We protect refineries and tank farms under contract, and our own workshop builds the field equipment that our crews use.
We need a radio-controlled fire-fighting robot with a water cannon, to go where radiant heat keeps people out.

1. We'll build 20 a year.
2. The cannon must deliver 50 L/s with 1.0 MPa at the nozzle and throw at least 50 m in still air. The operator must be able to change from a straight jet to a fog cone of at least 100 degrees.
3. At full flow it must aim 80 degrees to either side of straight ahead, and from 5 degrees below level to 80 above, at 8 degrees a second or faster.
4. Water comes through our DN80 hose with claw couplings; the coupling's thread is G3. The robot must drag 60 m of this hose, filled.
5. It must travel at 3 m/s on level ground, pass over debris 120 mm high and, before the hose is coupled, turn end for end on dry concrete in an aisle 3 m wide.
6. Our trailers take 2.4 m in length, 1.4 m in width and 1,800 kg, with the robot ready for work.
7. It must work for three hours at full power without a stop.
8. As long as water reaches it, it must keep its own covers wet, even with everything aboard dead.
9. Everything that moves must stop within one second of losing the radio signal, or when somebody beside it hits a stop control. A crew must be able to free a dead robot for towing without any power.
10. Electrics are 24 V, as on our trucks. The control enclosure and all electrical fittings on the roof need IP65.
11. Our mechanics must reach the wheel drives, the electrics and the usual service points without lifting out the power unit.

## Design

**What the jet and the ground demand**

Water at 1.0 MPa leaves at √(2 × 10⁶ / 1,000) = 44.7 m/s, so 50 L/s push back with 50 × 44.7 = 2.2 kN. I expect about 1,500 kg dry and 110 kg of fluids. A level jet to the side, 1.27 m up, tips with 2.8 kN m; the dry weight resists with 14.7 kN × 0.505 m = 7.4 kN m.

**1. Six wheels that don't steer**

Four wheels with steering on this 1.21 m wheelbase, at 35 degrees of lock, need a circle of 2 × 1.21 / sin 35° = 4.2 m. The aisle is 3 m. Tracks would turn in it, but one torn track strands the robot. I choose six wheels, chained together on each side and steered by driving the sides differently. The farthest body corner is 1.28 m from the middle axle, so it turns in 2.56 m.

There is no suspension. Over a crest, with the cannon off, the middle pair carries everything, 805 kg a wheel, so I take foam-filled tyres rated at 850 kg. They limit the robot to 1,700 kg, tighter than the trailer does.

**2. Diesel and oil for the drive**

Three hours at 30 kW are 90 kWh, about 600 kg of batteries at 150 Wh/kg. A 215 kg diesel and 40 L of fuel do it for 250 kg.

- Turning on the spot drags the four end wheels sideways. At a grip of 0.7 each motor needs 4 × 0.7 × 2.63 kN × 0.603 / 1.01 × 0.265 = 1,170 N m, or about 1,300 with losses. A 400 cm³ orbital motor gives 1,500 at 28 MPa.
- Each pump section of 23 cm³ at 2,400 rpm sends about 52 L/min, which is 130 rpm and 3.6 m/s. That is too fast for the stop in one second, so the controller holds the pumps to 86 % of their stroke: 112 rpm and 3.1 m/s.
- On both sides together, 1,300 N m at 112 rpm would take 30.5 kW before losses, and the engine has 30. The controller therefore shortens the pump stroke further when the engine sags.
- If one 20B chain takes all 1,500 N m on its 81 mm sprocket radius, it pulls 18 kN against a breaking load of 95 kN.
- A front or rear stub axle passing 1,000 N m sees 12.3 kN of chain pull 87 mm from the end of its 39.2 mm waist. Bending of 180 MPa and shear of 85 combine to about 235 MPa, so it is 42CrMo4, quenched and tempered. Fatigue at the waist's 2 mm radii isn't worked out yet and must be before release.

**3. Chains in oil, wheels outside**

The hull's sides and inner walls form two closed chain cases. Their oil also feeds the taper roller bearings of the wheels. Each axle unit slides 24 mm in slots, pushed by a jack screw from outside, to tension its chain. A port facing each axle passes its sprocket, and three belly plates open the way to these ports with the engine in place.

**4. A jet line through both axes**

A single elbow after the tilt joint would put the jet 49 + 100 = 149 mm off the pan axis. That is 328 N m, more than the pan drive can turn. So the pipe loops to one side below the tilt joint and to the other above it, and the jet line crosses both axes. The drives are left with weight, seals and hoses; the barrel's 12 kg at 0.25 m is 30 N m.

Both axes use the same worm drive. A 32 cm³ motor gives 15 N m at 4 MPa; 40 : 1 at 41 % makes 245 N m. The lead angle is atan(3/38) = 4.5 degrees, which locks the worm without a brake.

A level jet also bends the pan joint. With bearings 60 mm apart the upper one would carry 14.5 kN. I lengthen the pan gearbox and set its bearings 104 mm apart, which brings it to 2.2 × 439 / 104 = 9.3 kN, against a static rating near 20.

The loops are cast in A356 with 6 mm walls, because a centreline radius of 68 on an 80 mm pipe is too tight for plain tube bending. At the lower flange the jet bends them with 2.2 kN × 301 mm, or 28 MPa.

**5. One nozzle for jet and fog**

A fixed baffle leaves a ring gap of 1,170 mm², which passes 52 L/s before losses. The water leaves as a cone of 120 degrees. A sleeve slid 30 mm forward gathers it into a jet.

The sleeve's hydraulic cylinder lies 104 mm off the axis, clear of the fog. On a guide 61.5 mm long the sleeve would lock at a friction of 61.5 / (2 × 104) = 0.30. Barrel and bore therefore get hard anodising and PTFE.

**6. A water pipe in a welded hull**

The inlet sits low on the tail's centreline, so that the hose trails straight. With about 1.2 MPa at the inlet, water pulls the 88.9 mm pipe apart with 7.4 kN, and a welded hull is never quite true. A loose spool between two restrained grip couplings takes up the error; both end flanges are bolted first.

**7. Heat, failure and recovery**

- A valve that is open without current feeds six roof jets, 0.8 L/s in all.
- The receiver's stop relays and the roof button lie in series in the supply of all that moves. After 0.2 s without signal the relays open; the pumps centre and the spring brakes close. Half a second of waiting and, from full pump stroke, 3.6 / (0.7 × 9.81) = 0.52 s of braking at a grip of 0.7 would make 1.02 s, before the brakes' own closing time. Hence the short wait and the limit of 3.1 m/s.
- For towing, two bypass valves and a hand pump are reached through holes in the deck.

**8. Hoses and leads that follow the cannon**

The four hoses to the tilt motor and the nozzle slide through grommets and draw on free loops under the deck; the tilt sensor's lead has its loop above it. Eight keyed plugs join the looms to the control box.

**Making twenty a year**

- Hull, tanks and brackets: laser-cut S235, bent and welded. Threads for the axles are in rings welded on while each side lies flat.
- Covers: 1.9 mm DC01, rolled to a 50 mm edge, with pressed ball corners. The hood's louvres are punched.
- Gearbox housings, pipe loops, bell housing and corner rails: sand-cast A356. Wooden patterns suit this number; the castings need draft and machined faces.
- Axle housings: sand-cast ductile iron.
- Shafts, tails and nozzle pieces: turned. Rim halves: spun.
- Bought: engine, pumps, motors, valves, bearings, chains, tyres, worm wheels, couplings, radio.

**Putting it together**

1. Weld and paint the hull; fit bands and rails.
2. Bolt in the axle units, then sprockets, drive motors and chains. Tension and close the cases.
3. Bolt down the pedestal and lay in the waterway with the pan gearbox. Tighten the grip couplings last.
4. Fit the tanks, then engine and pumps as one unit, then coolers, batteries, valves and controls. Connect their hoses and looms while the hull is open.
5. Fit the covers, then lower loop, tilt gearbox, upper loop and nozzle.
6. Connect the cannon's hoses and lead, fit the wheels and test.

For service, the nose lid opens over batteries and valves, the rear hatch over isolator and fuses, and the roof lid over air cleaner and radiator cap.

**Check against the brief**

| Need | Verdict |
|---|---|
| 50 L/s at 1.0 MPa | To be tested; 52 L/s before losses. If these exceed 4 %, the baffle's gap must grow. The loops' six bends at 0.25 × 95 kPa, plus the main pipe and friction, mean about 1.2 MPa at the inlet |
| 50 m throw | To be tested |
| Fog of 100 degrees | Met by geometry: 120 |
| Aim | Angles met: 90 degrees each side, −10 to 90. Speed 10 degrees a second, to be timed at full flow, where the seals drag |
| Hose | Thread met. 60 m weigh about 340 kg and drag with 340 × 9.81 × 0.6 = 2.0 kN; the motors pull 2 × 1,300 / 0.265 = 9.8 kN, of which a grip of 0.5 passes 1,610 × 9.81 × 0.5 = 7.9: met |
| 3 m/s | To be timed: 3.1 on level ground, held down from 3.6 for the stop, less tyre squash and motor leakage. If it falls short, the pumps' limit must rise and the stop be reckoned anew |
| 120 mm debris | Clearance 140 under the belly bolts, tyres unloaded; their squash is to be measured, and over 20 they must be stiffer. Climbing to be tested |
| 3 m aisle | Room met: 2.56 m; the torque, enough for a grip of 0.8, to be tested |
| Size | Met: 2.11 × 1.22 m |
| 1,800 kg | About 1,610, to be weighed |
| Three hours | Fuel met: about 4 at 9 L/h; cooling at full power beside a fire to be tested. The radiator's fan gives 280 Pa against 260; if the engine runs too hot, the fan must be stronger |
| Wet covers without power | Supply met; coverage to be tested, as the beacon stands in the spray and the nose gets run-off; dry patches need further jets |
| Stop in one second | To be timed, on wet ground too. On wet concrete, at a grip of 0.5, 0.2 s of waiting and 3.1 / (0.5 × 9.81) = 0.63 s of braking make 0.83 s, which leaves pumps and brakes 0.17 s to act. Their makers must confirm that, and 1,050 N m of braking a side. Engine and fans run down more slowly under the covers; do they count for you? Short gaps in the signal will halt robot and engine more often than with a longer wait |
| Towing without power | Means provided: two bypass valves and ten pump strokes at 280 N; the pull, about 1 kN, to be tried |
| 24 V, IP65 | Voltage met; beacon, lamp and button are rated IP65, aerial and drilled control box are to be tested |
| Access | Openings met; the drive motors' hose fittings lie at arm's length from the belly openings, to be tried; out of reach, the front opening must extend back to the motors, which lie below these fittings |

Weak spots that stay open: tyres scrub in every turn, their margin over a crest is thin and is gone if the cannon fires upward there (917 kg a wheel), and the sleeve depends on its coating. The tyres need a higher rating, or your agreement to a ban on firing there; the sleeve needs a wear test, and a longer guide if it fails. The body drains rather than seals. There is no camera, so the operator needs a line of sight; please say whether that will do.

design.py (build123d, millimetres) builds the pieces and their assembly, and ends with product, the parts list, where each made piece names the folder of its shop programs. Its other words: bodies: what moves as one, the first standing still; joins: how the copies of a body hold; joints: a tree, each at 0 in the pose drawn; stops: copies that meet at the end of a range; couples: gears, screws, belts and cables; rolls: how it runs on the floor; cables: drawn only; order: each copy with the way it comes from, and how far; show: about six seconds of the product at work; along: threaded on before the wire is fixed; yearly: how many are made in a year; spec: the ratings, loads, sizes and flows of such a product; drives: what moves each axis; tools: tool points with their payload. Part 1 of 5:

FILE: design.py
"""Six-wheeled, skid-steered fire-fighting robot with a remote water monitor.

x points to the tail, y to the robot's right, z up; the origin lies on the floor under the middle axle.
"""
import functools
import math

from build123d import *


SIDES = (-1, 1)  # left, right
PITCH = {3: 0.5, 4: 0.7, 5: 0.8, 6: 1, 8: 1.25, 10: 1.5, 12: 1.75, 16: 2}  # ISO coarse threads
CLEAR = {3: 3.4, 4: 4.5, 5: 5.5, 6: 6.6, 8: 9, 10: 11, 12: 13.5, 16: 17.5}  # their clearance holes
FINE = 1.5  # pitch of the lock nut, port and panel threads
PANEL_THREAD, PANEL_HOLE, CLINCH_HOLE = 22, 22.5, 8.7

# Stock sheet and plate
SKIN, SHEET, PLATE_5, PLATE_6, PLATE_8, PLATE_10, PLATE_13, PLATE_16 = 1.9, 3.04, 4.76, 6.35, 7.94, 9.53, 12.7, 15.88

# Wheels
TYRE_R, TYRE_W, LUGS, LUG_H, WHEEL_Y = 265, 206, 16, 18, 505
RIM_R, RIM_LIP_R, RIM_HALF, RIM_T = 127, 150, 78, 3.42  # 10 x 6 inch rim
WHEEL_PCD, WHEEL_BOLTS, PILOT_D, PILOT_L = 114.3, 5, 70, 14
RIM_FLAT_R, RIM_PCD, WHEEL_RING = 100, 172, (88, 140)  # the bolts that close a rim, and the ring under the wheel bolts
CAP_D, CAP_L, CAP_SEAT = 84, 74, 30

# Chain drive
CHAIN_P, ROLLER_D, CHAIN_H, CHAIN_IN, CHAIN_OVER, CHAIN_PIN, CHAIN_W = 31.75, 19.05, 26.4, 19.56, 29, 10.19, 43.2  # ISO 606 20B-1
TEETH, TOOTH_W, SPROCKET_L, SPROCKET_OD = 16, 18.5, 48, 178
SPROCKET_R, MOTOR_HUB_L = CHAIN_P / 2 / math.sin(math.pi / TEETH), SPROCKET_L + TOOTH_W
AXLE_PITCHES, MOTOR_PITCHES = 19, 9
AXLE_PITCH = AXLE_PITCHES * CHAIN_P
AXLE_X = (-AXLE_PITCH, 0, AXLE_PITCH)
MOTOR_X = AXLE_X[0] + MOTOR_PITCHES * CHAIN_P
MOTOR_NOSE, MOTOR_PILOT, MOTOR_BOLT, MOTOR_FLANGE, MOTOR_SEAL = 110, 150, 70, 18, 155
ROW_Y = (252, 252 + SPROCKET_L)  # inboard faces of the two rows of sprockets
# Each axle unit slides away from the motor to tighten its chain. 24 mm take up 48 mm of chain, and then a link comes out.
SLIDE, SLIDE_BACK, SLIDE_WAYS = 24, 2, (-1, 1, 1)
JACK_Y, JACK_GAP, JACK_L, JACK_LUG = 10.5, 4, 45, (40, 22)

# Axle units, measured outward from the robot's middle
BEARING_D, BEARING_OD, BEARING_T, CUP_W, CONE_W = 50, 90, 21.75, 17, 20  # taper roller bearing 30210
SEAT_PRESS = 0.04  # N7 in a housing, half of it (m5) on a shaft
CONE_Y = (365, 466)  # backs of the inboard and outboard cones
SPLINE_M, SPLINES = 1.25, 34  # under 50 MPa on the flanks; each form is tip, root, the hub's bore, shift and pressure angle
MOTOR_SPLINE = (44.75, 42.25, 42.5, 0.45, 30)  # DIN 5480 W45 x 1.25 x 34
AXLE_SPLINE = (45, 39.4, 40, 0, 25)  # full-depth teeth, as a gear hob cuts them
SPLINE_TIP, WAIST_D, WAIST_L, NOTCH_R = AXLE_SPLINE[0], 39.2, 17, 2  # the hob runs out in the waist
END_THREAD, CAP_THREAD = 32, 20
SEAL_D, SEAL_W, SEAL_Y = 70, 10, 470
HUB_D, HUB_T, HUB_Y = 150, 16, WHEEL_Y - RIM_T
HOUSING_SPIGOT, HOUSING_D, HOUSING_T, HOUSING_Y = 110, 112, 16, (366, 481)
HOUSING_FLANGE, HOUSING_R, HOUSING_BOLT, HOUSING_SEAL, AXLE_RING = (210, 200), 20, (68, 80), 165, (190, 200)
NUT_W, WASHER_T, END_GAP, SLIDING_FIT = 14, PLATE_8, 0.5, 0.02
RING_LEDGE = 8  # takes the axle ring's inner fillet weld, clear of the sliding spigot

# Hull
HULL_Y, BOW_X, STERN_X, KEEL_Z, SILL_Z, CHINE, KEEL_TAB = 380, -800, 1080, 150, 620, 90, 70
HULL_IN, HULL_TOP, FLOOR_Z = HULL_Y - PLATE_10, SILL_Z - PLATE_5, KEEL_Z + PLATE_8
WALL_Y, CASE_Z = 200, 390  # chain cases: oil baths for chains and wheel bearings
AXLE_PORT, PORT_COVER_D, PORT_COVER_H, PORT_COVER_PCD = 184, 240, 202, 214  # faces each axle's end, and passes a sprocket
WALL_IN, COVER_Z = WALL_Y - PLATE_13, CASE_Z + PLATE_8
CASE_X = (BOW_X + PLATE_8, STERN_X - PLATE_8)
PLUG_D, PLUG_L, CASE_DRAIN, BREATHER = 18, 10, (875, 285), (1000, 320)
OIL_LEVEL = (900, 246)  # filled to this plug, the oil stands 9 over the cups' lips and reaches the outboard bearings and seals
CROSS_X, CROSS_W, CROSS_H, CROSS_WALL = (-170, 300, 800), 60, 40, 4  # ahead of them, pedestal and battery tray tie the cases
EYE_Y, EYE_Z, EXHAUST = 250, 380, (200, 426)  # tow eyes and tail pipe
SERVICE_X, SERVICE_OPENING, SERVICE_PLATE = (MOTOR_X, AXLE_PITCH / 2), (200, 184), (250, 228)  # ways in for motors and chains
GASKET_T, GASKET_SET = 1.5, 1.2
BELLY_X, BELLY_OPENING, BELLY_PLATE, BELLY_BOLT = (-525, *AXLE_X[1:]), (190, 300), (230, 360), (75, 165)  # under the axle ports
DRAIN_X, DRAIN_D, SUMP_DRAIN = (-320, 875), 12, (550, -85)
INTAKE_W, INTAKE_L, INTAKE_Z, INTAKE_PITCH, INTAKE_SLOTS = 10, 130, 525, 20, 35  # cooling air, behind the aprons
SIDE_INTAKE_X, SIDE_SLOTS = 730, 32

# Body
HALF, EDGE_R, NOSE_X, SEAM_X, HOOD_X, TAIL_X, HOOD_GAP = 497, 50, -865, -110, 510, 1170, 4
NOSE_Z, NOSE_SLOPE, DECK_SLOPE, ROOF_Z, TAIL_LEAN = 805, 14, 5.5, 1125, 4
SEAM_Z = NOSE_Z + (SEAM_X - NOSE_X) * math.tan(math.radians(NOSE_SLOPE))
FLAT_Y = HALF - EDGE_R  # where the rolled edges begin
WELD_GAP, SILL_GAP = 0.1, 0.2
FOOT_Y, SILL_SCREW_Y, FOOT_R = 415, 432, 2  # the covers' feet
NOSE_SCREW_X, DECK_SCREW_X, HOOD_SCREW_X = (-760, -460, -160), (-70, 200, 460), (690, 1060)
BAND_Z, ARCH_R, APRON_ARCH_R, LIP_GAP, BAND_X = 500, 282, 288, 230, (-690, 890)
STUD_X, STUD_Z = [(k - 1.5) * AXLE_PITCH / 2 for k in range(5)], 575
RAIL_R, RAIL_Z, RAIL_PITCH, RAIL_LEG, RAIL_SCREW = 20, (553, 539), 42, (115, 215), 45  # the front pair stays 18 off a tyre at full take-up
RAIL_THREAD = (13.5, 2)  # its depth, and the pitches of drilled hole under it
LOUVRE_L, LOUVRE_W, LOUVRE_H, LOUVRE_X, LOUVRE_Z, LOUVRE_PITCH, LOUVRE_GRID = 68, 16, 10, 600, 685, (99, 19.5), (5, 19)
HATCH_HALF, HATCH_V, PANEL_V, WINDOW_LAP, LOCK_V = 436, (-18, -176), (-180, -446), 30, -125  # v: up the rear face from its top edge
HINGE_D, HINGE_L, HINGE_PIN, HINGE_LEAF, HINGE_U, HINGE_V = 10, 66, 6, (11, 1.5), 280, -12
LID_V, LID_HALF, LID_LAP = (60, 480), 396, 26  # the lid over batteries and valves; v: up the nose from its front edge
ROOF_LID_X, ROOF_LID_HALF = (680, 1070), 436  # the lid over air cleaner, oil filler, belt and radiator cap
LID_FOAM, LID_FOAM_SET, HOOP_W, HOOD_FRONT_H = 3, 2, 25, 140  # the lids' seals, and the faces that press the seal behind the deck
ACCESS_D, ROOF_PLATE_W, ROOF_PLATE_END = 120, 80, 40  # the hand holes in the deck, and the plate under the roof's fittings
TOW_ACCESS = ((150, 0), (145, 312))  # over the drive pump's bypass valves and the hand pump
ROOF_X, LAMP_Y, MAST_Y, BEACON_Y, STOP_Y, AERIAL_Y = 600, -310, -60, 48, 170, 255
MAST_H, MAST_D, MAST_BORE, MAST_TOP, MAST_THREAD, MAST_RELIEF, MAST_PIN, DEFLECTOR_D = 150, 22, 15, 22, 22, 2.5, 13, 90
JET_D, JET_DROP, JET_RISE, JET_ANGLES = 2.5, 22, 55, (0, 60, 120, 180, 240, 300)  # the sprinkler's jets
GROMMET_X, GROMMET_HOLE, GROMMET_BORE = (40, 265), 60, 50
GROMMET_LINES = (((0, -7, 10), (0, 7, 10), (14, 0, 4.5)), ((-7, 0, 10), (7, 0, 10)))  # place and diameter of each hose and lead

# Monitor
PAN_X, TILT_Z, ELEVATION, GEARBOX_LEAN = -290, 1266, 66, 6
PAN_RANGE, TILT_RANGE, STROKE = (0, 180), (-10, 90), 30
PIPE_D, BORE_D, BEND_R, LOWER_LOOP, UPPER_LOOP, UPPER_R, NECK_R = 80, 68, 88, 224, 200, 100, 68
FLANGE_D, FLANGE_T, FLANGE_PCD, SPIGOT_D, SPIGOT_L, CORD, GLAND_DEPTH, GROOVE_W = 132, 16, 112, 80, 6, 3.5, 2.8, 4.8
NOZZLE_S, NOZZLE_L, NOZZLE_FLANGE, NOZZLE_FLANGE_T, NOZZLE_PCD = 290, 176, 112, 10, 97  # s: along the jet from the tilt axis
SLEEVE_D, SLEEVE_AT, SLEEVE_L, YOKE_PCD, FOG_RING_L = 98, 78, 100, 90, 22
SLEEVE_PLAY, SLEEVE_COATS = 0.07, 0.06  # a side: running play, and room for hard anodising and PTFE on barrel and bore
SLEEVE_MOUTH, LEAD_IN_ANGLE, LEAD_IN_R = 83, 20, (0.5, 2)  # the O-ring clears the yoke and enters by a rounded lead-in, ISO 3601-2
THROAT_D, BAFFLE_D, BAFFLE_GAP, FOG_ANGLE = 60, 66, 7, 60  # a ring gap equal to a bore of 38.5: 50 L/s at 1 MPa, in a cone of 120 degrees
BAFFLE_THREAD, STEM_D, SPIDER_D, SPIDER_T, SPOKE_W = 27, 16, 74, PLATE_13, 8  # the spokes bear 3 kN at 112 MPa
RING_THREAD, RING_THREAD_L, RING_RELIEF = 92, 16, 3  # M92 x 1.5 between sleeve and fog ring
RAM_OFFSET, RAM_D, RAM_L, RAM_DOME, RAM_ROD, RAM_PCD = 104, 62, 122, 20, 16, 44  # its domed end stays 6 behind the widest fog
RAM_PLATE, ROD_THREAD = PLATE_8, 22  # yoke and lug, and the rod's end in the lug

# Swivel gearbox; z from the tilt swivel's inlet face. The pan swivel's inlet end is longer, to spread its bearings against the jet's moment.
SWIVEL_L, SWIVEL_D, SWIVEL_TOP, WORM_Z, PAN_Z, TILT_INLET, PAN_DROP = 150, 160, 122, 86, 815, -101, 44
TAIL_D, TAIL_NOSE, TAIL_NECK, RACE_OD, RACE_W, RACE_Z, CHAMBER_D = 80, 78, 90, 110, 16, (48, 108), 132  # bearings 61916
NOSE_Z0, NOSE_RINGS, DUST_Z, CLIP_T, CLIP_GROOVE, COVER_T, COVER_PCD = 15, (21, 29), 128, 2.5, 76.5, 10, 146
NOSE_GAP, LINER_D, LINER_Z, WEEP_D, WEEP_Z = 0.2, 84, (14, 38), 5, 41.5  # a level jet moves the nose by 0.11
STOP_D, STOP_L, STOP_PCD, STOP_AT, STOP_SLOT, OVERRUN = 8, 22, 118, (20, -20), (8.5, 4.5), 3  # end stops of pan and tilt
MODULE, WHEEL_TEETH, WHEEL_W, WHEEL_OD, WORM_D, WORM_L, WORM_SHANK, BACKLASH = 3, 40, 24, 129, 38, 50, 26, 0.3
WORM_LEAD, WHEEL_D = round(math.pi * MODULE, 3), MODULE * WHEEL_TEETH
WORM_X = (WHEEL_D + WORM_D) / 2
TUBE_D, TUBE_HALF, TUBE_BORE, TUBE_PCD, JOURNAL_D, JOURNAL_W, TUBE_SPIGOT = 68, 70, 47, 58, 20, 15.25, 6  # taper roller bearings 30204
CAP_SPIGOT, SHIM_BORE, SHIM_T = 5, 37, 0.95  # shims under the cap, 0.4 to 1.2 as measured, leave the worm 0.05 of end play
LANTERN_L, ORBIT_D, ORBIT_L, ORBIT_PCD, ORBIT_SHAFT, WORM_END, WORM_CAP_T = 60, 90, 90, 78, 16, 96, 8
STUB_D, STUB_L, STUB_FLAT, FLAT_L = 6, 22, 2.5, 16  # the worm's end in the angle sensor
COUPLING_Y, COUPLING_L, LANTERN_FLANGE, LANTERN_SINK = 70, 56, 14, (9, 6)

# Waterway in the hull
MAIN_D, MAIN_WALL, MAIN_R, INLET_Z = 88.9, 4, 220, 335  # DN80
INLET_STUB_L, SPOOL_L, GRIP_GAP, GRIP_W, GRIP_D, GRIP_SEAL = 60, 825, 10, 95, 111, (60, 7, 1.2)  # the seal's width, room and squeeze
GRIP_LUG = (4, 24)  # a coupling's lugs, from the middle of its slit
RISER_D, RISER_T, RISER_PCD, SOCKET = 210, 24, 186, 8
INLET_D, INLET_L, INLET_PCD, SPRAY_PORT, SPRAY_DEPTH, SPRAY_AT = 150, 70, 128, 20, 18, 46
INLET_THREAD, INLET_PITCH, INLET_CORE, INLET_DEPTH = 87.88, 2.309, 85.2, 26  # G3, ISO 228
INLET_BORE, INLET_GASKET, INLET_GASKET_SET = 74, (88, 3), 2.4
PEDESTAL_W, PEDESTAL_T, PEDESTAL_TOP, PEDESTAL_KNEE, PEDESTAL_FOOT, PEDESTAL_SLOT = 220, PLATE_13, 140, 260, 345, 136

# Power unit, tanks and controls
ENGINE_X, CRANK_Z, MOUNT_X, MOUNT_Y, MOUNT_H, MOUNT_EAR = 350, 560, (480, 880), 275, 30, 50
BELL_D, BELL_L, BELL_T, BELL_PCD, BELL_SPIGOT, BELL_SCREWS = 308, 45, 14, 285.75, 266.7, 8  # SAE 6 flywheel housing
FLYWHEEL_D, FLYWHEEL_PCD, FLYWHEEL_BOLTS, FLYWHEEL_FACE = 215.9, 200, 6, 30.2  # SAE J620 6 1/2 flywheel
PUMP_PILOT, PUMP_BOLTS, PUMP_SHAFT, PUMP_L = 101.6, 146, 41.2, 270  # SAE J744 B flange and shaft, which enters the coupling by 26
BELL_LIP, BELL_WEB, BELL_CONE = 4, 20, (131, 96, 121)  # radii of the cone: outside at its foot, at its top, inside at its foot
TANK_X, TANK_Y, TANK_L, TANK_W, TANK_H, TANK_EAR = 105, 256, 430, 212, 475, 32
TANK_LEDGE, TANK_RIM_W, TANK_DRAIN, TANK_DRAIN_HOLE = 3, 30, (95, 90), 30  # the drain plugs overhang the chain cases, toward the middle
SENDER_AT, SENDER_L, HAND_PUMP_AT, HAND_PUMP_TUBE = (165, 50), 460, (25, 56), 400
NECK_D, NECK_PITCH, NECK_BORE, NECK_X, DIP_D, DIP_OUT = 60, 2, 50, -140, 21.3, 20
DIP_X = ((80, 140), (-40, 20, 80, 140))  # fuel: feed, leak-off; oil: gear pump, charge pump, case drain, return
TRAY_X, TRAY_Y, BATTERY_X, BATTERY_Y, BATTERY, TIE_Y = (-788, -420), 362, -680, 157.5, (175, 315, 190), 340  # EN 50342 case L4
TRAY_T = PLATE_10
TRAY_Z = COVER_Z + TRAY_T
MANIFOLD_X, MANIFOLD, STATIONS, STATION_PITCH, GALLERY, WORK_PORT_Z, FILTER_Y = -500, (80, 240, 70), 4, 50, (14, 15), (30, 53), 250
VALVE_BOLTS = ((-20.25, -15.5), (20.25, -16.25), (20.25, 16.25), (-20.25, 15.5))  # valve face ISO 4401-03 (NG6)
PORT_P, PORT_T, PORTS_AB, SANDWICH_H, VALVE_H = (1.25, -10.4), (1.25, 10.4), (-7.55, 9.95), 40, 42
RETURN_L, BRAKE_DRAIN_L, STACKS = 144, 64, (0, 1, 1, 2)  # the two tank galleries; the sandwich valves at each station
COOLER_X, COOLER_Y, COOLER_EAR, COOLER_FACE = LOUVRE_X + (LOUVRE_GRID[0] - 1) * LOUVRE_PITCH[0] / 2, 392, 250, 16
DUCT_HALF, DUCT_TOP, DUCT_GAP, DUCT_WINDOW, FOAM_W, FOAM_T = 240, 433, 4.5, (210, 45, 385), 15, 6
STAND_X, STAND_T, STAND_HALF, STAND_TOP, BOX_Z, BOX = 1020, PLATE_6, 240, 1030, 790, (340, 150, 60)
SWITCH_Z, ISOLATOR_Y, FUSES_Y, RELAY_Y = 980, -190, 0, 120  # behind the hatch; the control box lies behind the rear panel
BOARD, BOARD_U, BOARD_LIFT, RECEIVER_U, RECEIVER_H = (220, 110, 1.6), -46, 12, 125, 36
ENTRY_U, GLAND_Z, SOCKET_THREAD, SOCKET_STEM, CONNECTOR_L = [32 * k - 144 for k in range(10)], 43, 20, 8, 34  # along the box's underside
GLAND_U, SOCKET_U = (ENTRY_U[1], ENTRY_U[-1]), ENTRY_U[:1] + ENTRY_U[2:-1]
ROW_V, SUPPLY_PLUG, RELAY_PLUG, STOP_PLUG, LOAD_PLUGS, LOAD_PITCH = -40, -66, -53, -40, (-19, 11, 41, 71, -100), 7  # terminals on the board
TANK_PLUG, SENDER_PLUG, SENSOR_PLUG, RADIO_PLUG = (33, 42), (52, 42), (78, 42), (98, 42)

BASE = (Align.CENTER, Align.CENTER, Align.MIN)
HEAD = (Align.CENTER, Align.CENTER, Align.MAX)


def sin(degrees):
    return math.sin(math.radians(degrees))


def cos(degrees):
    return math.cos(math.radians(degrees))


def tan(degrees):
    return math.tan(math.radians(degrees))


def frame(origin, z, x=None):
    return Location(Plane(origin, x_dir=x, z_dir=z))


def circle_of(d, angles, z=0, down=False):
    """Places on a pitch circle; angles is a list, or the number of evenly spaced ones."""
    angles = [360 * k / angles for k in range(angles)] if isinstance(angles, int) else angles
    return [frame((d / 2 * cos(a), d / 2 * sin(a), z), (0, 0, -1 if down else 1), (1, 0, 0)) for a in angles]


def grid(xs, ys, z=0):
    return [Pos(x, y, z) for x in xs for y in ys]


def both(size):
    return (-size, size)


def within(frames, places):
    return [f * p for f in frames for p in places]


def trace(corners, closed):
    """Edges through corners (x, y). A third number rounds that corner, or chamfers it if it is negative."""
    points = [Vector(c[0], c[1]) for c in corners]
    stops, edges = [], []
    for k, (corner, p) in enumerate(zip(corners, points)):
        if len(corner) == 2:
            stops.append((p, p, None))
            continue
        a, b, r = (points[k - 1] - p).normalized(), (points[(k + 1) % len(points)] - p).normalized(), corner[2]
        half = a.get_angle(b) / 2
        back = r / tan(half) if r > 0 else -r
        stops.append((p + a * back, p + b * back, p + (a + b).normalized() * (r / sin(half) - r) if r > 0 else None))
    for k, (start, end, middle) in enumerate(stops):
        if (end - start).length > 1e-6:
            edges.append(Edge.make_line(start, end) if middle is None else Edge.make_three_point_arc(start, middle, end))
        if (closed or k + 1 < len(stops)) and (stops[(k + 1) % len(stops)][0] - end).length > 1e-6:
            edges.append(Edge.make_line(end, stops[(k + 1) % len(stops)][0]))
    return Wire(edges)


def outline(*corners):
    face = Face(trace(corners, True))
    return face if face.normal_at().Z > 0 else -face


def rectangle(x0, y0, x1, y1, r=0):
    return outline(*[(x, y, r) if r else (x, y) for x, y in ((x0, y0), (x1, y0), (x1, y1), (x0, y1))])


def section(*corners):
    """Half the section of a round piece, in (radius, z)."""
    return Plane.XZ * outline(*corners)


def ring(bore, outside, z0, z1):
    return section((bore / 2, z0), (outside / 2, z0), (outside / 2, z1), (bore / 2, z1))


def strip(t, *corners):
    """The section of bent sheet that lies t to the left of corners; a third number is the inside radius of that bend."""
    points = [Vector(c[0], c[1]) for c in corners]
    left = [Vector(a.Y - b.Y, b.X - a.X).normalized() for a, b in zip(points, points[1:])]
    near, far = [corners[0]], [tuple(points[0] + left[0] * t)[:2]]
    for corner, p, a, b in zip(corners[1:], points[1:], left, left[1:]):
        q, turns_left = p + (a + b) * (t / (1 + a.dot(b))), a.cross(b).Z > 0
        near.append((p.X, p.Y, corner[2] + t * turns_left))
        far.append((q.X, q.Y, corner[2] + t * (not turns_left)))
    return outline(*near, corners[-1], tuple(points[-1] + left[-1] * t)[:2], *far[::-1])


def holes(places, d, depth):
    with Locations(*places):
        Cylinder(d / 2, depth, align=HEAD, mode=Mode.SUBTRACT)


def tapped(places, d, depth, spare=3):
    """Blind threads, drilled spare pitches deeper than they are tapped."""
    holes(places, d, depth)
    holes(places, round(d - PITCH[d] + 0.01, 1), depth + spare * PITCH[d])


def keyway(place, length, width, depth):
    with BuildSketch(place, mode=Mode.PRIVATE) as slot:
        SlotOverall(length, width)
    extrude(slot.sketch, -depth, mode=Mode.SUBTRACT)


def barrel(a, b, d, mode=Mode.ADD):
    way = Vector(b) - Vector(a)
    with Locations(frame(a, way)):
        Cylinder(d / 2, way.length, align=BASE, mode=mode)


def block(a, b, r=0, mode=Mode.ADD):
    extrude(Pos(0, 0, a[2]) * rectangle(a[0], a[1], b[0], b[1], r), b[2] - a[2], mode=mode)


def slots(places, travel, d, depth):
    for place in places:
        keyway(place, travel + d, d, depth)


def face_groove(bore, z, way):
    """For an O-ring in the face at z, whose metal lies that way."""
    revolve(ring(bore, bore + 2 * GROOVE_W, z, z + way * GLAND_DEPTH), Axis.Z, mode=Mode.SUBTRACT)


def hexagon(flats, z):
    return Pos(0, 0, z) * outline(*[(flats / 2 / cos(30) * cos(60 * k), flats / 2 / cos(30) * sin(60 * k)) for k in range(6)])


def lid_screws(ends, half):
    """Six along each long edge of a lid, and one in the middle of each short one."""
    x0, x1, y = ends[0] + LID_LAP / 2, ends[1] - LID_LAP / 2, half - LID_LAP / 2
    return grid((x0, x1), [y * k / 5 for k in range(-5, 6, 2)]) + grid([(x0 + x1) / 2], both(y))


# Frames that pieces are placed in
FLIP = Rot(180, 0, 0)
UPRIGHT = Location(Plane.XZ)  # a plate drawn in (x, z), its thickness toward -y
AXLES = [frame((x, 0, TYRE_R), (0, s, 0), (1, 0, 0)) for s in SIDES for x in AXLE_X]
SLIDES = [axle * Rot(0, 0, 90 - 90 * way) for axle, way in zip(AXLES, 2 * SLIDE_WAYS)]  # x is the way that tightens the chain
AXLE_OPENINGS = [p * Pos(SLIDE / 2 - SLIDE_BACK, 0, 0) for p in SLIDES]
ARCH_X = [p.position.X for p in AXLE_OPENINGS[:3]]  # the middle of each axle's travel
MOTORS = [frame((MOTOR_X, 0, TYRE_R), (0, s, 0), (1, 0, 0)) for s in SIDES]
NOSE_BALL = Vector(NOSE_X + EDGE_R, 0, NOSE_Z + EDGE_R * (tan(NOSE_SLOPE) - 1 / cos(NOSE_SLOPE)))
HOOD_BALL = Vector(TAIL_X - (ROOF_Z - EDGE_R - SILL_Z) * tan(TAIL_LEAN) - EDGE_R / cos(TAIL_LEAN), 0, ROOF_Z - EDGE_R)
FRONT = frame(NOSE_BALL, (-1, 0, 0), (0, -1, 0))
FRONT_LIP = frame((NOSE_BALL.X, 0, BAND_Z), (-1, 0, 0), (0, 1, 0))
REAR = frame(HOOD_BALL, (cos(TAIL_LEAN), 0, sin(TAIL_LEAN)), (0, 1, 0))
CORNERS = [Pos(x, s * FLAT_Y, 0) * Rot(0, 0, a)
           for x, s, a in ((NOSE_X + EDGE_R, -1, 180), (NOSE_X + EDGE_R, 1, 90), (TAIL_X - EDGE_R, -1, 270), (TAIL_X - EDGE_R, 1, 0))]
PAN = Pos(PAN_X, 0, PAN_Z)
TILT = frame((PAN_X + TILT_INLET, 0, TILT_Z), (1, 0, 0), (0, 0, 1))
SWIVELS = [f * Rot(0, 0, GEARBOX_LEAN) for f in (PAN, TILT)]
TAILS = [PAN, TILT * Rot(0, 0, ELEVATION - 90)]
WORMS = [f * frame((WORM_X, 0, WORM_Z), (0, 1, 0), (1, 0, 0)) for f in SWIVELS]
WORM_SHAFTS = [w * Rot(0, 0, WHEEL_TEETH * (GEARBOX_LEAN - turn) % 360) for w, turn in zip(WORMS, (0, ELEVATION - 90))]
DROPS = (PAN_DROP, 0)
JET = Vector(0, cos(ELEVATION), sin(ELEVATION))
UPPER = frame((PAN_X, 0, TILT_Z), JET, (1, 0, 0))
NOZZLE = UPPER * Pos(0, 0, NOZZLE_S) * Rot(0, 0, -90)
ENGINE = Pos(ENGINE_X, 0, CRANK_Z)
CRANK = frame((ENGINE_X, 0, CRANK_Z), (-1, 0, 0), (0, -1, 0))
INLET = frame((CASE_X[1], 0, INLET_Z), (-1, 0, 0), (0, 0, 1))
TANKS = [Pos(TANK_X, s * TANK_Y, COVER_Z) for s in SIDES]
COOLERS = [Pos(COOLER_X, s * COOLER_Y, SILL_Z) * Rot(0, 0, 90 + 90 * s) for s in SIDES]
VALVE_BLOCK = Pos(MANIFOLD_X, 0, TRAY_Z)
FILTERS = [Pos(MANIFOLD_X, s * FILTER_Y, TRAY_Z) * Rot(0, 0, 90) for s in SIDES]
CONTROLS = frame((STAND_X + STAND_T, 0, BOX_Z), (1, 0, 0), (0, 1, 0))
ISOLATOR, FUSES = [CONTROLS * Pos(y, SWITCH_Z - BOX_Z, 0) for y in (ISOLATOR_Y, FUSES_Y)]
FAN_RELAYS = [CONTROLS * Pos(y, SWITCH_Z - BOX_Z, 0) for y in both(RELAY_Y)]
GROMMETS, ACCESSES = [[Pos(x, y, SEAM_Z + (x - SEAM_X) * tan(DECK_SLOPE)) * Rot(0, -DECK_SLOPE, 0) for x, y in places]
                      for places in ([(x, 0) for x in GROMMET_X], [(TANK_X + NECK_X, y) for y in both(TANK_Y)] + list(TOW_ACCESS))]
LID = frame((NOSE_X, 0, NOSE_Z), (-sin(NOSE_SLOPE), 0, cos(NOSE_SLOPE)), (cos(NOSE_SLOPE), 0, sin(NOSE_SLOPE)))
SERVICES = [frame((x, s * HULL_Y, TYRE_R), (0, s, 0), (1, 0, 0)) for s in SIDES for x in SERVICE_X]
AXLE_PORTS = [axle * Pos(0, 0, WALL_IN) * FLIP for axle in AXLES]
BELLIES = [Pos(x, 0, KEEL_Z) * FLIP for x in BELLY_X]
TANK_DRAINS = [t * Pos(TANK_DRAIN[0], -s * TANK_DRAIN[1], 0) for t, s in zip(TANKS, SIDES)]
ON_ROOF = [Pos(ROOF_X, y, ROOF_Z) for y in (LAMP_Y, MAST_Y, BEACON_Y, STOP_Y, AERIAL_Y)]

# Hole patterns, each in the frame of the pieces that share it
FLANGE_ANGLES = (60, 120, 240, 300)  # clear of the loops, for a straight driver
QUARTERS = (45, 135, 225, 315)
STOP_PINS = circle_of(STOP_PCD, STOP_AT, SWIVEL_L)
RISER_ANGLES = (85, 130, 230, 275)  # clear of the pan gearbox
MOTOR_HOLES = grid(both(MOTOR_BOLT), both(MOTOR_BOLT))
HOUSING_HOLES = grid(both(HOUSING_BOLT[0]), both(HOUSING_BOLT[1]))
SERVICE_HOLES = [Pos(i * (SERVICE_PLATE[0] / 2 - 12), j * (SERVICE_PLATE[1] / 2 - 11), 0) for i in (-1, 0, 1) for j in (-1, 0, 1) if i or j]
PORT_COVER_HOLES = circle_of(PORT_COVER_PCD, (0, 55, 125, 180, 235, 305))
BELLY_HOLES = grid(both(BELLY_BOLT[0]), both(BELLY_BOLT[1]))
LID_SCREWS, ROOF_SCREWS = lid_screws(LID_V, LID_HALF), lid_screws(ROOF_LID_X, ROOF_LID_HALF)
PEDESTAL_BOLTS = grid([PAN_X + x for x in (30 - PEDESTAL_W / 2, 0, PEDESTAL_W / 2 - 30)], both(PEDESTAL_FOOT - 25))
TRAY_BOLTS = grid((TRAY_X[0] + 75, TRAY_X[1] - 40), both(TIE_Y))
TANK_HOLES = grid(both((TANK_L + TANK_EAR) / 2), both(40))
TANK_TOP_BOLT = [size / 2 - TANK_RIM_W / 2 for size in (TANK_L, TANK_W)]
TANK_TOP_HOLES = grid([TANK_TOP_BOLT[0] * k / 2 for k in range(-2, 3)], both(TANK_TOP_BOLT[1])) + grid(both(TANK_TOP_BOLT[0]), [0])
MOUNTS, MOUNT_HOLES = grid(MOUNT_X, both(MOUNT_Y)), grid(both(MOUNT_EAR), [0])
COOLER_HOLES = grid(both(COOLER_EAR), [0])
STAND_BOLTS = grid([STERN_X + 25], both(STAND_HALF - 40))
SILL_SCREWS = grid(NOSE_SCREW_X + DECK_SCREW_X + HOOD_SCREW_X, both(SILL_SCREW_Y))
PANEL_SCREWS = grid((-HATCH_HALF + 15, 0, HATCH_HALF - 15), (PANEL_V[0] - 15, PANEL_V[1] + 15))
MANIFOLD_HOLES = grid([0], both(MANIFOLD[1] / 2 - 12))
STATION_Y = [(k - (STATIONS - 1) / 2) * STATION_PITCH for k in range(STATIONS)]
VALVE_HOLES = [Pos(x, y, 0) for x, y in VALVE_BOLTS]
WORK_PORTS = [frame((MANIFOLD[0] / 2, y, z), (1, 0, 0), (0, -1, 0)) for y in STATION_Y for z in WORK_PORT_Z]
GALLERY_PORTS = [frame((x, s * MANIFOLD[1] / 2, GALLERY[1]), (0, s, 0))
                 for x, s in ((-GALLERY[0], -1), (GALLERY[0], 1), (-GALLERY[0], 1), (GALLERY[0], -1))]
FILTER_HOLES = grid([0], both(58))
BOX_HOLES = grid(both(BOX[0] / 2 + 10), both(50))
FUSE_HOLES, RELAY_HOLES = grid(both(58), [0]), grid(both(23), [0])
LID_HOLES = grid(both(BOX[0] / 2 - 9), both(BOX[1] / 2 - 9))
BOARD_HOLES = grid((5 - BOARD[0] / 2, 0, BOARD[0] / 2 - 5), both(BOARD[1] / 2 - 5))
RECEIVER_HOLES = grid([RECEIVER_U], both(45))


def rail_holes(leg):
    """In a corner's frame, on the inner face of a rail."""
    along = RAIL_SCREW - leg
    return [frame((EDGE_R + SHEET, along, 0), (-1, 0, 0)), frame((along, EDGE_R + SHEET, 0), (0, -1, 0))]


RAILS = [[c * Pos(0, 0, z) for c in CORNERS[2 * k:2 * k + 2] for z in (RAIL_Z[k], RAIL_Z[k] + RAIL_PITCH)] for k in (0, 1)]
RAIL_BOLTS = [[p * Pos(0, 0, SHEET + SKIN) for p in within(RAILS[k], rail_holes(RAIL_LEG[k]))] for k in (0, 1)]
BAND_STUDS = [frame((x, s * (HALF + SHEET), STUD_Z), (0, -s, 0)) for s in SIDES for x in STUD_X]


# --- covers, band and aprons

def rolled_edge(corner=(EDGE_R, EDGE_R)):
    return strip(SKIN, (EDGE_R, 0), (*corner, EDGE_R - SKIN), (0, EDGE_R))


def make_shell(top, slope, side_view, screw_x):
    """A cover bent from one sheet: top, rolled shoulders, sides and inward feet. top is a point (x, z) of its crown."""
    crown = Plane((top[0], 0, top[1]), x_dir=(0, 1, 0), z_dir=(cos(slope), 0, sin(slope)))
    bend = FOOT_R + SKIN
    with BuildPart() as shell:
        extrude(crown * strip(SKIN, (HALF, -700), (HALF, 0, EDGE_R - SKIN), (-HALF, 0, EDGE_R - SKIN), (-HALF, -700)), 1200, both=True)
        split(bisect_by=Plane.XY.offset(SILL_Z + bend))
        for turn in (0, 180):
            extrude(Rot(0, 0, turn) * (Plane.YZ * strip(SKIN, (FOOT_Y, SILL_Z), (HALF, SILL_Z, FOOT_R), (HALF, SILL_Z + bend + 1))), 1300, both=True)
        extrude(Plane.XZ * outline(*side_view), HALF + 1, both=True, mode=Mode.INTERSECT)
        holes(grid(screw_x, both(SILL_SCREW_Y), SILL_Z + SKIN), CLINCH_HOLE, SKIN)
    return shell.part


def seam(gap):
    """The joint between nose and deck, from the sill up: plumb on the side, mitred over the shoulder."""
    lean, rise = (NOSE_SLOPE + DECK_SLOPE) / 2, EDGE_R + 2
    x = SEAM_X + gap
    return [(x + rise * tan(lean), SILL_Z), (x + rise * tan(lean), SEAM_Z - rise), (x - rise * tan(lean), SEAM_Z + rise)]


def make_nose_shell():
    x, z = NOSE_BALL.X, NOSE_BALL.Z
    view = [(x - 2 * EDGE_R * sin(NOSE_SLOPE), z + 2 * EDGE_R * cos(NOSE_SLOPE)), (x, z), (x, SILL_Z), *seam(-1)]
    with BuildPart() as nose:
        add(make_shell((NOSE_X, NOSE_Z), NOSE_SLOPE, view, NOSE_SCREW_X))
        centre = (PAN_X, 0, NOSE_Z + (PAN_X - NOSE_X) * tan(NOSE_SLOPE))
        holes([frame(centre, (-sin(NOSE_SLOPE), 0, cos(NOSE_SLOPE)))], SWIVEL_D + 12, SKIN)
        extrude(LID * rectangle(LID_V[0] + LID_LAP, LID_LAP - LID_HALF, LID_V[1] - LID_LAP, LID_HALF - LID_LAP, 15), -SKIN, mode=Mode.SUBTRACT)
        holes(within([LID], LID_SCREWS), CLINCH_HOLE, SKIN)
    return nose.part


def make_nose_lid():
    with BuildPart() as lid:
        block((LID_V[0], -LID_HALF, 0), (LID_V[1], LID_HALF, SKIN), 15)
        holes(within([Pos(0, 0, SKIN)], LID_SCREWS), CLEAR[6], SKIN)
    return lid.part


def make_lid_seal(ends, half, screws):
    with BuildPart() as seal:
        block((ends[0], -half, 0), (ends[1], half, LID_FOAM), 15)
        block((ends[0] + LID_LAP, LID_LAP - half, 0), (ends[1] - LID_LAP, half - LID_LAP, LID_FOAM), mode=Mode.SUBTRACT)
        holes(within([Pos(0, 0, LID_FOAM)], screws), CLEAR[6], LID_FOAM)
    return seal.part


DECK_X = HOOD_X - HOOD_GAP  # the deck's rear edge, which is plumb
DECK_Z, HOOP_FOOT = SEAM_Z + (DECK_X - SEAM_X) * tan(DECK_SLOPE), SILL_Z + SKIN + FOOT_R
DECK_END_Z = DECK_Z - SKIN * (tan(DECK_SLOPE) + 1 / cos(DECK_SLOPE))


def make_deck_shell():
    view = [*seam(1)[::-1], (DECK_X, SILL_Z), (DECK_X, DECK_Z + EDGE_R)]
    with BuildPart() as deck:
        add(make_shell((SEAM_X, SEAM_Z), DECK_SLOPE, view, DECK_SCREW_X))
        holes(GROMMETS, GROMMET_HOLE, SKIN)
        holes(ACCESSES, ACCESS_D, SKIN)
    return deck.part


def hoop(half, top, r, leg, crown, inner_r):
    """An arch across the body, drawn in (y, z), that stands over the covers' feet."""
    return outline((-half, HOOP_FOOT), (leg - half, HOOP_FOOT), (leg - half, top - crown, inner_r), (half - leg, top - crown, inner_r),
                   (half - leg, HOOP_FOOT), (half, HOOP_FOOT), (half, top, r), (-half, top, r))


def make_deck_end():
    """Welded into the deck's rear edge; it carries the seal against the hood."""
    r = EDGE_R - SKIN + 4 * WELD_GAP
    with BuildPart() as end:
        extrude(hoop(HALF - SKIN, DECK_END_Z, r, HOOP_W, HOOP_W, r - HOOP_W), SKIN)
    return end.part


def make_deck_seal():
    """Fills the gap between deck and hood to the brim, so that water runs forward down the deck."""
    with BuildPart() as seal:
        extrude(hoop(HALF, DECK_Z, EDGE_R, FOAM_W, FOAM_W, EDGE_R - FOAM_W), FOAM_T)
    return seal.part


def louvre(drop):
    """The wedge that a louvre tool raises; it is open toward -y."""
    l, w, h = LOUVRE_L / 2, LOUVRE_W / 2, LOUVRE_H
    a, b, c, d, e, f = [(x, y, z - drop) for x, y, z in ((-l, -w, 0), (l, -w, 0), (l, w, 0), (-l, w, 0), (h - l, -w, h), (l - h, -w, h))]
    return Solid(Shell([Face(Wire.make_polygon(p)) for p in ((a, d, c, b), (a, b, f, e), (b, c, f), (c, d, e, f), (d, a, e))]))


LOUVRES = [frame((LOUVRE_X + i * LOUVRE_PITCH[0], s * HALF, LOUVRE_Z + j * LOUVRE_PITCH[1]), (0, s, 0), (-s, 0, 0))
           for s in SIDES for i in range(LOUVRE_GRID[0]) for j in range(LOUVRE_GRID[1])]


def make_plain_hood():
    x, z = HOOD_BALL.X, HOOD_BALL.Z
    view = [(HOOD_X, ROOF_Z + 1), (HOOD_X, SILL_Z), (x + (z - SILL_Z) * tan(TAIL_LEAN), SILL_Z), (x, z), (x, ROOF_Z + 1)]
    with BuildPart() as hood:
        add(make_shell((HOOD_X, ROOF_Z), 0, view, HOOD_SCREW_X))
        holes(ON_ROOF, PANEL_HOLE, SKIN)
        block((ROOF_LID_X[0] + LID_LAP, LID_LAP - ROOF_LID_HALF, ROOF_Z - SKIN), (ROOF_LID_X[1] - LID_LAP, ROOF_LID_HALF - LID_LAP, ROOF_Z),
              PANEL_HOLE / 2, Mode.SUBTRACT)
        holes(within([Pos(0, 0, ROOF_Z)], ROOF_SCREWS), CLINCH_HOLE, SKIN)
    return hood.part


def make_roof_lid():
    with BuildPart() as lid:
        block((ROOF_LID_X[0], -ROOF_LID_HALF, 0), (ROOF_LID_X[1], ROOF_LID_HALF, SKIN), 15)
        holes(within([Pos(0, 0, SKIN)], ROOF_SCREWS), CLEAR[6], SKIN)
    return lid.part


def make_cooler_duct():
    """A tray welded over the louvres, in its cooler's frame: air that has passed the core can only go out."""
    face, skin, corner = -COOLER_FACE - DUCT_GAP, COOLER_Y + SKIN - HALF, FOOT_R + SKIN + 1
    half, low, high = DUCT_WINDOW
    with BuildPart() as duct:
        plan = strip(SKIN, (DUCT_HALF, skin), (DUCT_HALF, face, FOOT_R), (-DUCT_HALF, face, FOOT_R), (-DUCT_HALF, skin))
        extrude(Pos(0, 0, SKIN) * plan, DUCT_TOP - corner - SKIN)
        extrude(Plane.YZ * strip(SKIN, (face, high), (face, DUCT_TOP, FOOT_R), (skin, DUCT_TOP)), DUCT_HALF - corner, both=True)
        extrude(Plane.XZ * rectangle(-half, low, half, high, 5), -skin, mode=Mode.SUBTRACT)
        extrude(Plane.YZ * outline((skin, SKIN), (skin + FOOT_R, SKIN), (skin, SKIN + FOOT_R)), DUCT_HALF, both=True, mode=Mode.SUBTRACT)
    return duct.part


def make_duct_seal():
    half, low, high = DUCT_WINDOW
    with BuildPart() as seal:
        extrude(Plane.XZ.offset(COOLER_FACE) * rectangle(-half - FOAM_W, low - FOAM_W, half + FOAM_W, high + FOAM_W, 5), FOAM_T)
        extrude(Plane.XZ.offset(COOLER_FACE) * rectangle(-half, low, half, high), FOAM_T, mode=Mode.SUBTRACT)
    return seal.part


def make_hood_shell():
    with BuildPart() as hood:
        add(make_plain_hood())
        with Locations(*LOUVRES):
            add(louvre(0))
            add(louvre(SKIN), mode=Mode.SUBTRACT)
    return hood.part


def make_cover_end(place, turn):
    """The end of a cover, rolled back at its top by turn degrees and at both sides, and cut off level just over the sill."""
    low, corner = -600, EDGE_R * tan(turn / 2)
    with BuildPart() as end:
        profile = strip(SKIN, (EDGE_R, low), (EDGE_R, corner, EDGE_R - SKIN), (EDGE_R * cos(turn), EDGE_R * sin(turn)))
        extrude(Plane.ZY * profile, FLAT_Y, both=True)
        for s in SIDES:
            extrude(Pos(s * FLAT_Y, 0, 0) * Rot(0, 45 * (s - 1), 0) * (Plane.XZ * rolled_edge()), -low, dir=(0, -1, 0))
        split(bisect_by=Plane(place.inverse() * Pos(0, 0, SILL_Z + SILL_GAP)))
    return end.part


def make_nose_front():
    with BuildPart() as front:
        add(make_cover_end(FRONT, 90 - NOSE_SLOPE))
    return front.part


def make_hood_rear():
    with BuildPart() as rear:
        add(make_cover_end(REAR, 90 - TAIL_LEAN))
        for top, bottom in (HATCH_V, PANEL_V):
            block((WINDOW_LAP - HATCH_HALF, bottom + WINDOW_LAP, EDGE_R - SKIN), (HATCH_HALF - WINDOW_LAP, top - WINDOW_LAP, EDGE_R), 10,
                  Mode.SUBTRACT)
        holes(within([Pos(0, 0, EDGE_R)], PANEL_SCREWS), CLINCH_HOLE, SKIN)
    return rear.part


def make_ball_corner(turn):
    """Closes the corner between three rolled edges, with a root gap for the weld."""
    gap = math.degrees(WELD_GAP / EDGE_R)
    with BuildPart() as corner:
        revolve(Plane.XZ * rolled_edge(), Axis.Z, turn)
        for normal in ((0, 0, 1), (0, 1, 0), (sin(turn), -cos(turn), 0)):
            split(bisect_by=Plane(Vector(normal) * EDGE_R * sin(gap), z_dir=normal))
    return corner.part


def make_nose_corner():
    return make_ball_corner(90 - NOSE_SLOPE)


def make_hood_corner():
    return make_ball_corner(90 - TAIL_LEAN)


def make_apron_corner():
    return make_ball_corner(90)


def ball_places(end, turn):
    return [end * frame((FLAT_Y, 0, 0), (1, 0, 0), (0, sin(turn), cos(turn))), end * frame((-FLAT_Y, 0, 0), (-1, 0, 0), (0, 0, 1))]


def make_hood_front():
    with BuildPart() as front:
        extrude(hoop(HALF - SKIN, ROOF_Z - SKIN, EDGE_R - SKIN, HOOP_W, HOOD_FRONT_H, HOOP_W), SKIN)
    return front.part

def make_roof_plate():
    """Spreads a blow on the stop button or the mast over the roof."""
    with BuildPart() as plate:
        block((ROOF_X - ROOF_PLATE_W / 2, LAMP_Y - ROOF_PLATE_END, -PLATE_5), (ROOF_X + ROOF_PLATE_W / 2, AERIAL_Y + ROOF_PLATE_END, 0), 10)
        holes(within([Pos(0, 0, -ROOF_Z)], ON_ROOF), PANEL_HOLE + 1, PLATE_5)
    return plate.part


def make_hatch():
    with BuildPart() as hatch:
        block((-HATCH_HALF, HATCH_V[1], 0), (HATCH_HALF, HATCH_V[0], SKIN), 8)
        holes([Pos(0, LOCK_V, SKIN)], PANEL_HOLE, SKIN)
    return hatch.part


def make_rear_panel():
    with BuildPart() as panel:
        block((-HATCH_HALF, PANEL_V[1], 0), (HATCH_HALF, PANEL_V[0], SKIN), 8)
        holes(within([Pos(0, 0, SKIN)], PANEL_SCREWS), CLEAR[6], SKIN)
    return panel.part


def arches(xs, r=APRON_ARCH_R):
    for x in xs:
        barrel((x, -HALF - SHEET, TYRE_R), (x, HALF + SHEET, TYRE_R), 2 * r, Mode.SUBTRACT)


def wrap(t, out, end_x, leg_x):
    """Plan of a strip that goes round one end of the body, its outside standing out from the covers."""
    way = 1 if end_x > 0 else -1
    x, y, r = end_x + way * out, way * (HALF + out), EDGE_R + out - t
    return strip(t, (leg_x, -y), (x, -y, r), (x, y, r), (leg_x, y))


def make_end_band(k):
    with BuildPart() as band:
        extrude(Pos(0, 0, BAND_Z) * wrap(SHEET, SHEET, (NOSE_X, TAIL_X)[k], BAND_X[k]), SILL_Z - BAND_Z)
        arches(ARCH_X[:1 - k], ARCH_R)
        holes(RAIL_BOLTS[k], CLEAR[8], SHEET + SKIN)
    return band.part


def make_front_band():
    return make_end_band(0)


def make_rear_band():
    return make_end_band(1)


def make_side_band():
    with BuildPart() as band:
        block((BAND_X[0] + 1, BAND_Z, 0), (BAND_X[1] - 1, SILL_Z, SHEET))
        holes(grid(ARCH_X, [TYRE_R], SHEET), 2 * ARCH_R, SHEET)
        holes(grid(STUD_X, [STUD_Z], SHEET), 6, SHEET)
    return band.part


LIP_TURNS = (90 - NOSE_SLOPE, 90)  # the front lip stops short and takes the nose's corners, which clear the tyres at full take-up


def apron_lip(y, turn=90):
    """Section of the apron's edge, which is rolled under below the band."""
    end, corner = (EDGE_R * cos(turn), -EDGE_R * sin(turn)), (EDGE_R, -EDGE_R * tan(turn / 2), EDGE_R - SKIN)
    return Pos(y - EDGE_R, BAND_Z) * strip(SKIN, end, corner, (EDGE_R, 0))


def make_side_apron():
    with BuildPart() as apron:
        block((0, HALF - SKIN, BAND_Z), (AXLE_PITCH, HALF, SILL_Z))
        extrude(Plane.YZ.offset(LIP_GAP) * apron_lip(HALF), AXLE_PITCH - 2 * LIP_GAP)
        arches((0, AXLE_PITCH))
        holes([frame((x, HALF, STUD_Z), (0, 1, 0)) for x in STUD_X[2:4]], 9, SKIN)
    return apron.part


def make_end_apron(k):
    end_x, axle_x = (NOSE_X, TAIL_X)[k], AXLE_X[2 * k]
    with BuildPart() as apron:
        extrude(Pos(0, 0, BAND_Z) * wrap(SKIN, 0, end_x, axle_x), SILL_Z - BAND_Z)
        arches([axle_x])
        extrude(Rot(0, 0, 180 * (1 - k)) * (Plane.XZ * apron_lip(abs(end_x), LIP_TURNS[k])), FLAT_Y, both=True)
        if k:
            lip = extrude(Plane.YZ.offset(axle_x + LIP_GAP) * apron_lip(HALF), TAIL_X - EDGE_R - axle_x - LIP_GAP)
            mirror(lip, Plane.XZ)
            holes([frame((STUD_X[-1], s * HALF, STUD_Z), (0, s, 0)) for s in SIDES], 9, SKIN)
        holes(RAIL_BOLTS[k], CLEAR[8], SKIN)
    return apron.part


def make_front_apron():
    return make_end_apron(0)


def make_rear_apron():
    return make_end_apron(1)


def make_rail_bar(leg):
    r, end = EDGE_R + SHEET, RAIL_R - leg
    with BuildPart() as bar:
        with BuildSketch(Plane.XZ.offset(-end)):
            with Locations((r, 0)):
                Circle(RAIL_R)
            split(bisect_by=Plane.YZ.offset(r))
        sweep(path=trace([(r, end), (r, r, r), (end, r)], False))
        quarter = section((0, 0), (RAIL_R, 0), (RAIL_R, RAIL_R, RAIL_R), (0, RAIL_R))
        for place in (frame((r, end, 0), (0, -1, 0), (0, 0, -1)), frame((end, r, 0), (-1, 0, 0), (0, 0, 1))):
            revolve(place * quarter, Axis(place.position, place.z_axis.direction), 180)
    return bar.part


def make_rail(leg):
    """Half-round rubbing rail that goes round a corner of the band, with ball ends."""
    with BuildPart() as rail:
        add(make_rail_bar(leg))
        tapped(rail_holes(leg), 8, *RAIL_THREAD)
    return rail.part


def make_front_rail():
    return make_rail(RAIL_LEG[0])


def make_rear_rail():
    return make_rail(RAIL_LEG[1])


MAST_JETS = [frame((MAST_D / 2 * cos(a), MAST_D / 2 * sin(a), MAST_H - JET_DROP), (cos(a) * cos(JET_RISE), sin(a) * cos(JET_RISE), sin(JET_RISE)))
             for a in JET_ANGLES]
JET_L = 12


def make_spray_mast():
    """Self-cooling sprinkler: six jets, 0.8 L/s in all, strike the deflector, whose rim turns them down onto the covers."""
    r, thread, shoulder = MAST_D / 2, PANEL_THREAD / 2, MAST_H - MAST_PIN
    with BuildPart() as mast:
        revolve(section((0, MAST_H - MAST_TOP), (MAST_BORE / 2, MAST_H - MAST_TOP), (MAST_BORE / 2, -40), (9.5, -40, -0.5), (9.5, -MAST_THREAD),
                        (thread, -MAST_THREAD, -1), (thread, -MAST_RELIEF), (thread - 1.2, -MAST_RELIEF), (thread - 1.2, 0),
                        (17, 0), (17, 6, -1), (r, 6), (r, shoulder), (3.9, shoulder), (3.9, shoulder + MAST_RELIEF), (5, shoulder + MAST_RELIEF),
                        (5, MAST_H, -1), (0, MAST_H)), Axis.Z)
        holes([jet * Pos(0, 0, 4) for jet in MAST_JETS], JET_D, JET_L + 4)
    return mast.part


DISH = [(MAST_D / 2, -MAST_PIN), (MAST_D / 2 + 4, -2, 4), (DEFLECTOR_D / 2 - 13, -2, 20), (DEFLECTOR_D / 2, -7)]  # the deflector's underside


def make_deflector(underside=DISH):
    with BuildPart() as deflector:
        revolve(section((5, -MAST_PIN), *underside, (DEFLECTOR_D / 2, 1, 3), (5, 1)), Axis.Z)
    return deflector.part


# --- hull

def hull_view(inset, top):
    """Side view of the hull, inset from its outside."""
    x0, x1, z, chine = BOW_X + inset, STERN_X - inset, KEEL_Z + inset, CHINE - inset * (1 - tan(22.5))
    r = 12 + PLATE_8 - inset
    return outline((x0, top), (x0, z + chine, r), (x0 + chine, z, r), (x1 - chine, z, r), (x1, z + chine, r), (x1, top))


def intake_slots(place, count, depth):
    """A row of upright slots for cooling air; place is its middle, with y up."""
    with BuildSketch(place, mode=Mode.PRIVATE) as row:
        with GridLocations(INTAKE_PITCH, 0, count, 1):
            SlotOverall(INTAKE_L, INTAKE_W, rotation=90)
    extrude(row.sketch, -depth, mode=Mode.SUBTRACT)


def make_hull_side():
    with BuildPart() as side:
        extrude(hull_view(0, HULL_TOP), PLATE_10)
        axles = grid(ARCH_X, [TYRE_R], PLATE_10)
        slots(axles, SLIDE, HOUSING_SPIGOT + 0.4, PLATE_10)
        holes(within(axles, HOUSING_HOLES), CLEAR[16], PLATE_10)
        w, h = SERVICE_OPENING[0] / 2, SERVICE_OPENING[1] / 2
        for x in SERVICE_X:
            block((x - w, TYRE_R - h, 0), (x + w, TYRE_R + h, PLATE_10), 20, Mode.SUBTRACT)
        holes(within(grid(SERVICE_X, [TYRE_R], PLATE_10), SERVICE_HOLES), 8, PLATE_10)
        holes([Pos(*OIL_LEVEL, PLATE_10)], PLUG_D, PLATE_10)
        intake_slots(Pos(SIDE_INTAKE_X, INTAKE_Z, PLATE_10), SIDE_SLOTS, PLATE_10)
    return side.part


def make_axle_ring():
    """Welded oil-tight round both edges while the side lies flat on the bench; it carries the threads for an axle housing."""
    w, h = AXLE_RING[0] / 2, AXLE_RING[1] / 2
    with BuildPart() as backing:
        block((-w, -h, 0), (w, h, PLATE_16), HOUSING_R)
        slots([Pos(0, 0, PLATE_16)], SLIDE, HOUSING_SPIGOT + 2 * RING_LEDGE, PLATE_16)
        holes(within([Pos(0, 0, PLATE_16)], HOUSING_HOLES), 16, PLATE_16)
    return backing.part


def make_jack_lug():
    """Its screw pushes an axle housing along until the chain is tight, and backs up the housing's bolts."""
    w, h = JACK_LUG[0] / 2, JACK_LUG[1]
    with BuildPart() as lug:
        extrude(outline((-w, -JACK_Y), (w, -JACK_Y), (w, h - JACK_Y, 8), (-w, h - JACK_Y, 8)), PLATE_13)
        holes([Pos(0, 0, PLATE_13)], 10, PLATE_13)
    return lug.part


def service_blank(t):
    w, h = SERVICE_PLATE[0] / 2, SERVICE_PLATE[1] / 2
    block((-w, -h, 0), (w, h, t), 12)
    holes(within([Pos(0, 0, t)], SERVICE_HOLES), CLEAR[8], t)


def make_service_plate():
    """Behind it lie the chains' joining links; a drive motor comes out through the front one."""
    with BuildPart() as plate:
        service_blank(PLATE_6)
    return plate.part


def make_service_gasket():
    w, h = SERVICE_OPENING[0] / 2, SERVICE_OPENING[1] / 2
    with BuildPart() as gasket:
        service_blank(GASKET_T)
        block((-w, -h, 0), (w, h, GASKET_T), 20, Mode.SUBTRACT)
    return gasket.part


def make_case_wall():
    with BuildPart() as wall:
        extrude(hull_view(PLATE_8, CASE_Z), PLATE_13)
        motor = [Pos(MOTOR_X, TYRE_R, PLATE_13)]
        holes(motor, MOTOR_PILOT + 0.4, PLATE_13)
        holes(within(motor, MOTOR_HOLES), 12, PLATE_13)
        ports = grid(AXLE_X, [TYRE_R], PLATE_13)
        holes(ports, AXLE_PORT, PLATE_13)
        holes(within(ports, PORT_COVER_HOLES), 8, PLATE_13)
    return wall.part


def port_blank(t):
    Cylinder(PORT_COVER_D / 2, t, align=BASE)
    Box(PORT_COVER_D, PORT_COVER_H, t, align=BASE, mode=Mode.INTERSECT)
    holes(within([Pos(0, 0, t)], PORT_COVER_HOLES), CLEAR[8], t)


def make_port_cover():
    """Behind it lie an axle's end bolt, sprockets and chains, in sight and straight ahead."""
    with BuildPart() as cover:
        port_blank(PLATE_6)
    return cover.part


def make_port_gasket():
    with BuildPart() as gasket:
        port_blank(GASKET_T)
        holes([Pos(0, 0, GASKET_T)], AXLE_PORT, GASKET_T)
    return gasket.part


def make_belly_plate():
    """With it off, the axle ports and the engine's drain plug are reached from below, with batteries, tanks and engine in place."""
    w, l = BELLY_PLATE[0] / 2, BELLY_PLATE[1] / 2
    with BuildPart() as plate:
        block((-w, -l, 0), (w, l, PLATE_5), 20)
        holes(within([Pos(0, 0, PLATE_5)], BELLY_HOLES), CLEAR[8], PLATE_5)
        holes([Pos(0, 0, PLATE_5)], DRAIN_D, PLATE_5)
    return plate.part


def make_oil_plug():
    with BuildPart() as plug:
        Cylinder(PLUG_D / 2, PLUG_L, align=HEAD)
        extrude(hexagon(8, 0), -5, mode=Mode.SUBTRACT)
    return plug.part


def make_breather():
    with BuildPart() as breather:
        extrude(hexagon(24, 0), 8)
        revolve(section((0, -PLUG_L), (PLUG_D / 2, -PLUG_L), (PLUG_D / 2, 12), (11.5, 12), (11.5, 24, 3), (0, 24)), Axis.Z)
    return breather.part


def make_hull_floor():
    with BuildPart() as floor:
        block((BOW_X + CHINE + KEEL_TAB, -HULL_IN, 0), (STERN_X - CHINE - KEEL_TAB, HULL_IN, PLATE_8))
        holes(grid(DRAIN_X, [0], PLATE_8), DRAIN_D, PLATE_8)  # drains for the bays without a belly plate
        w, l = BELLY_OPENING[0] / 2, BELLY_OPENING[1] / 2
        for x in BELLY_X:
            block((x - w, -l, 0), (x + w, l, PLATE_8), 25, Mode.SUBTRACT)
        holes(within(grid(BELLY_X, [0], PLATE_8), BELLY_HOLES), 8, PLATE_8)
        holes(within([Pos(0, 0, PLATE_8 - COVER_Z)], TANK_DRAINS), TANK_DRAIN_HOLE, PLATE_8)  # under the tanks' drain plugs
        holes(grid(CASE_DRAIN[:1], both(CASE_DRAIN[1]), PLATE_8), PLUG_D, PLATE_8)
    return floor.part


END_INTAKE = frame((0, 0, INTAKE_Z), (1, 0, 0), (0, 1, 0))
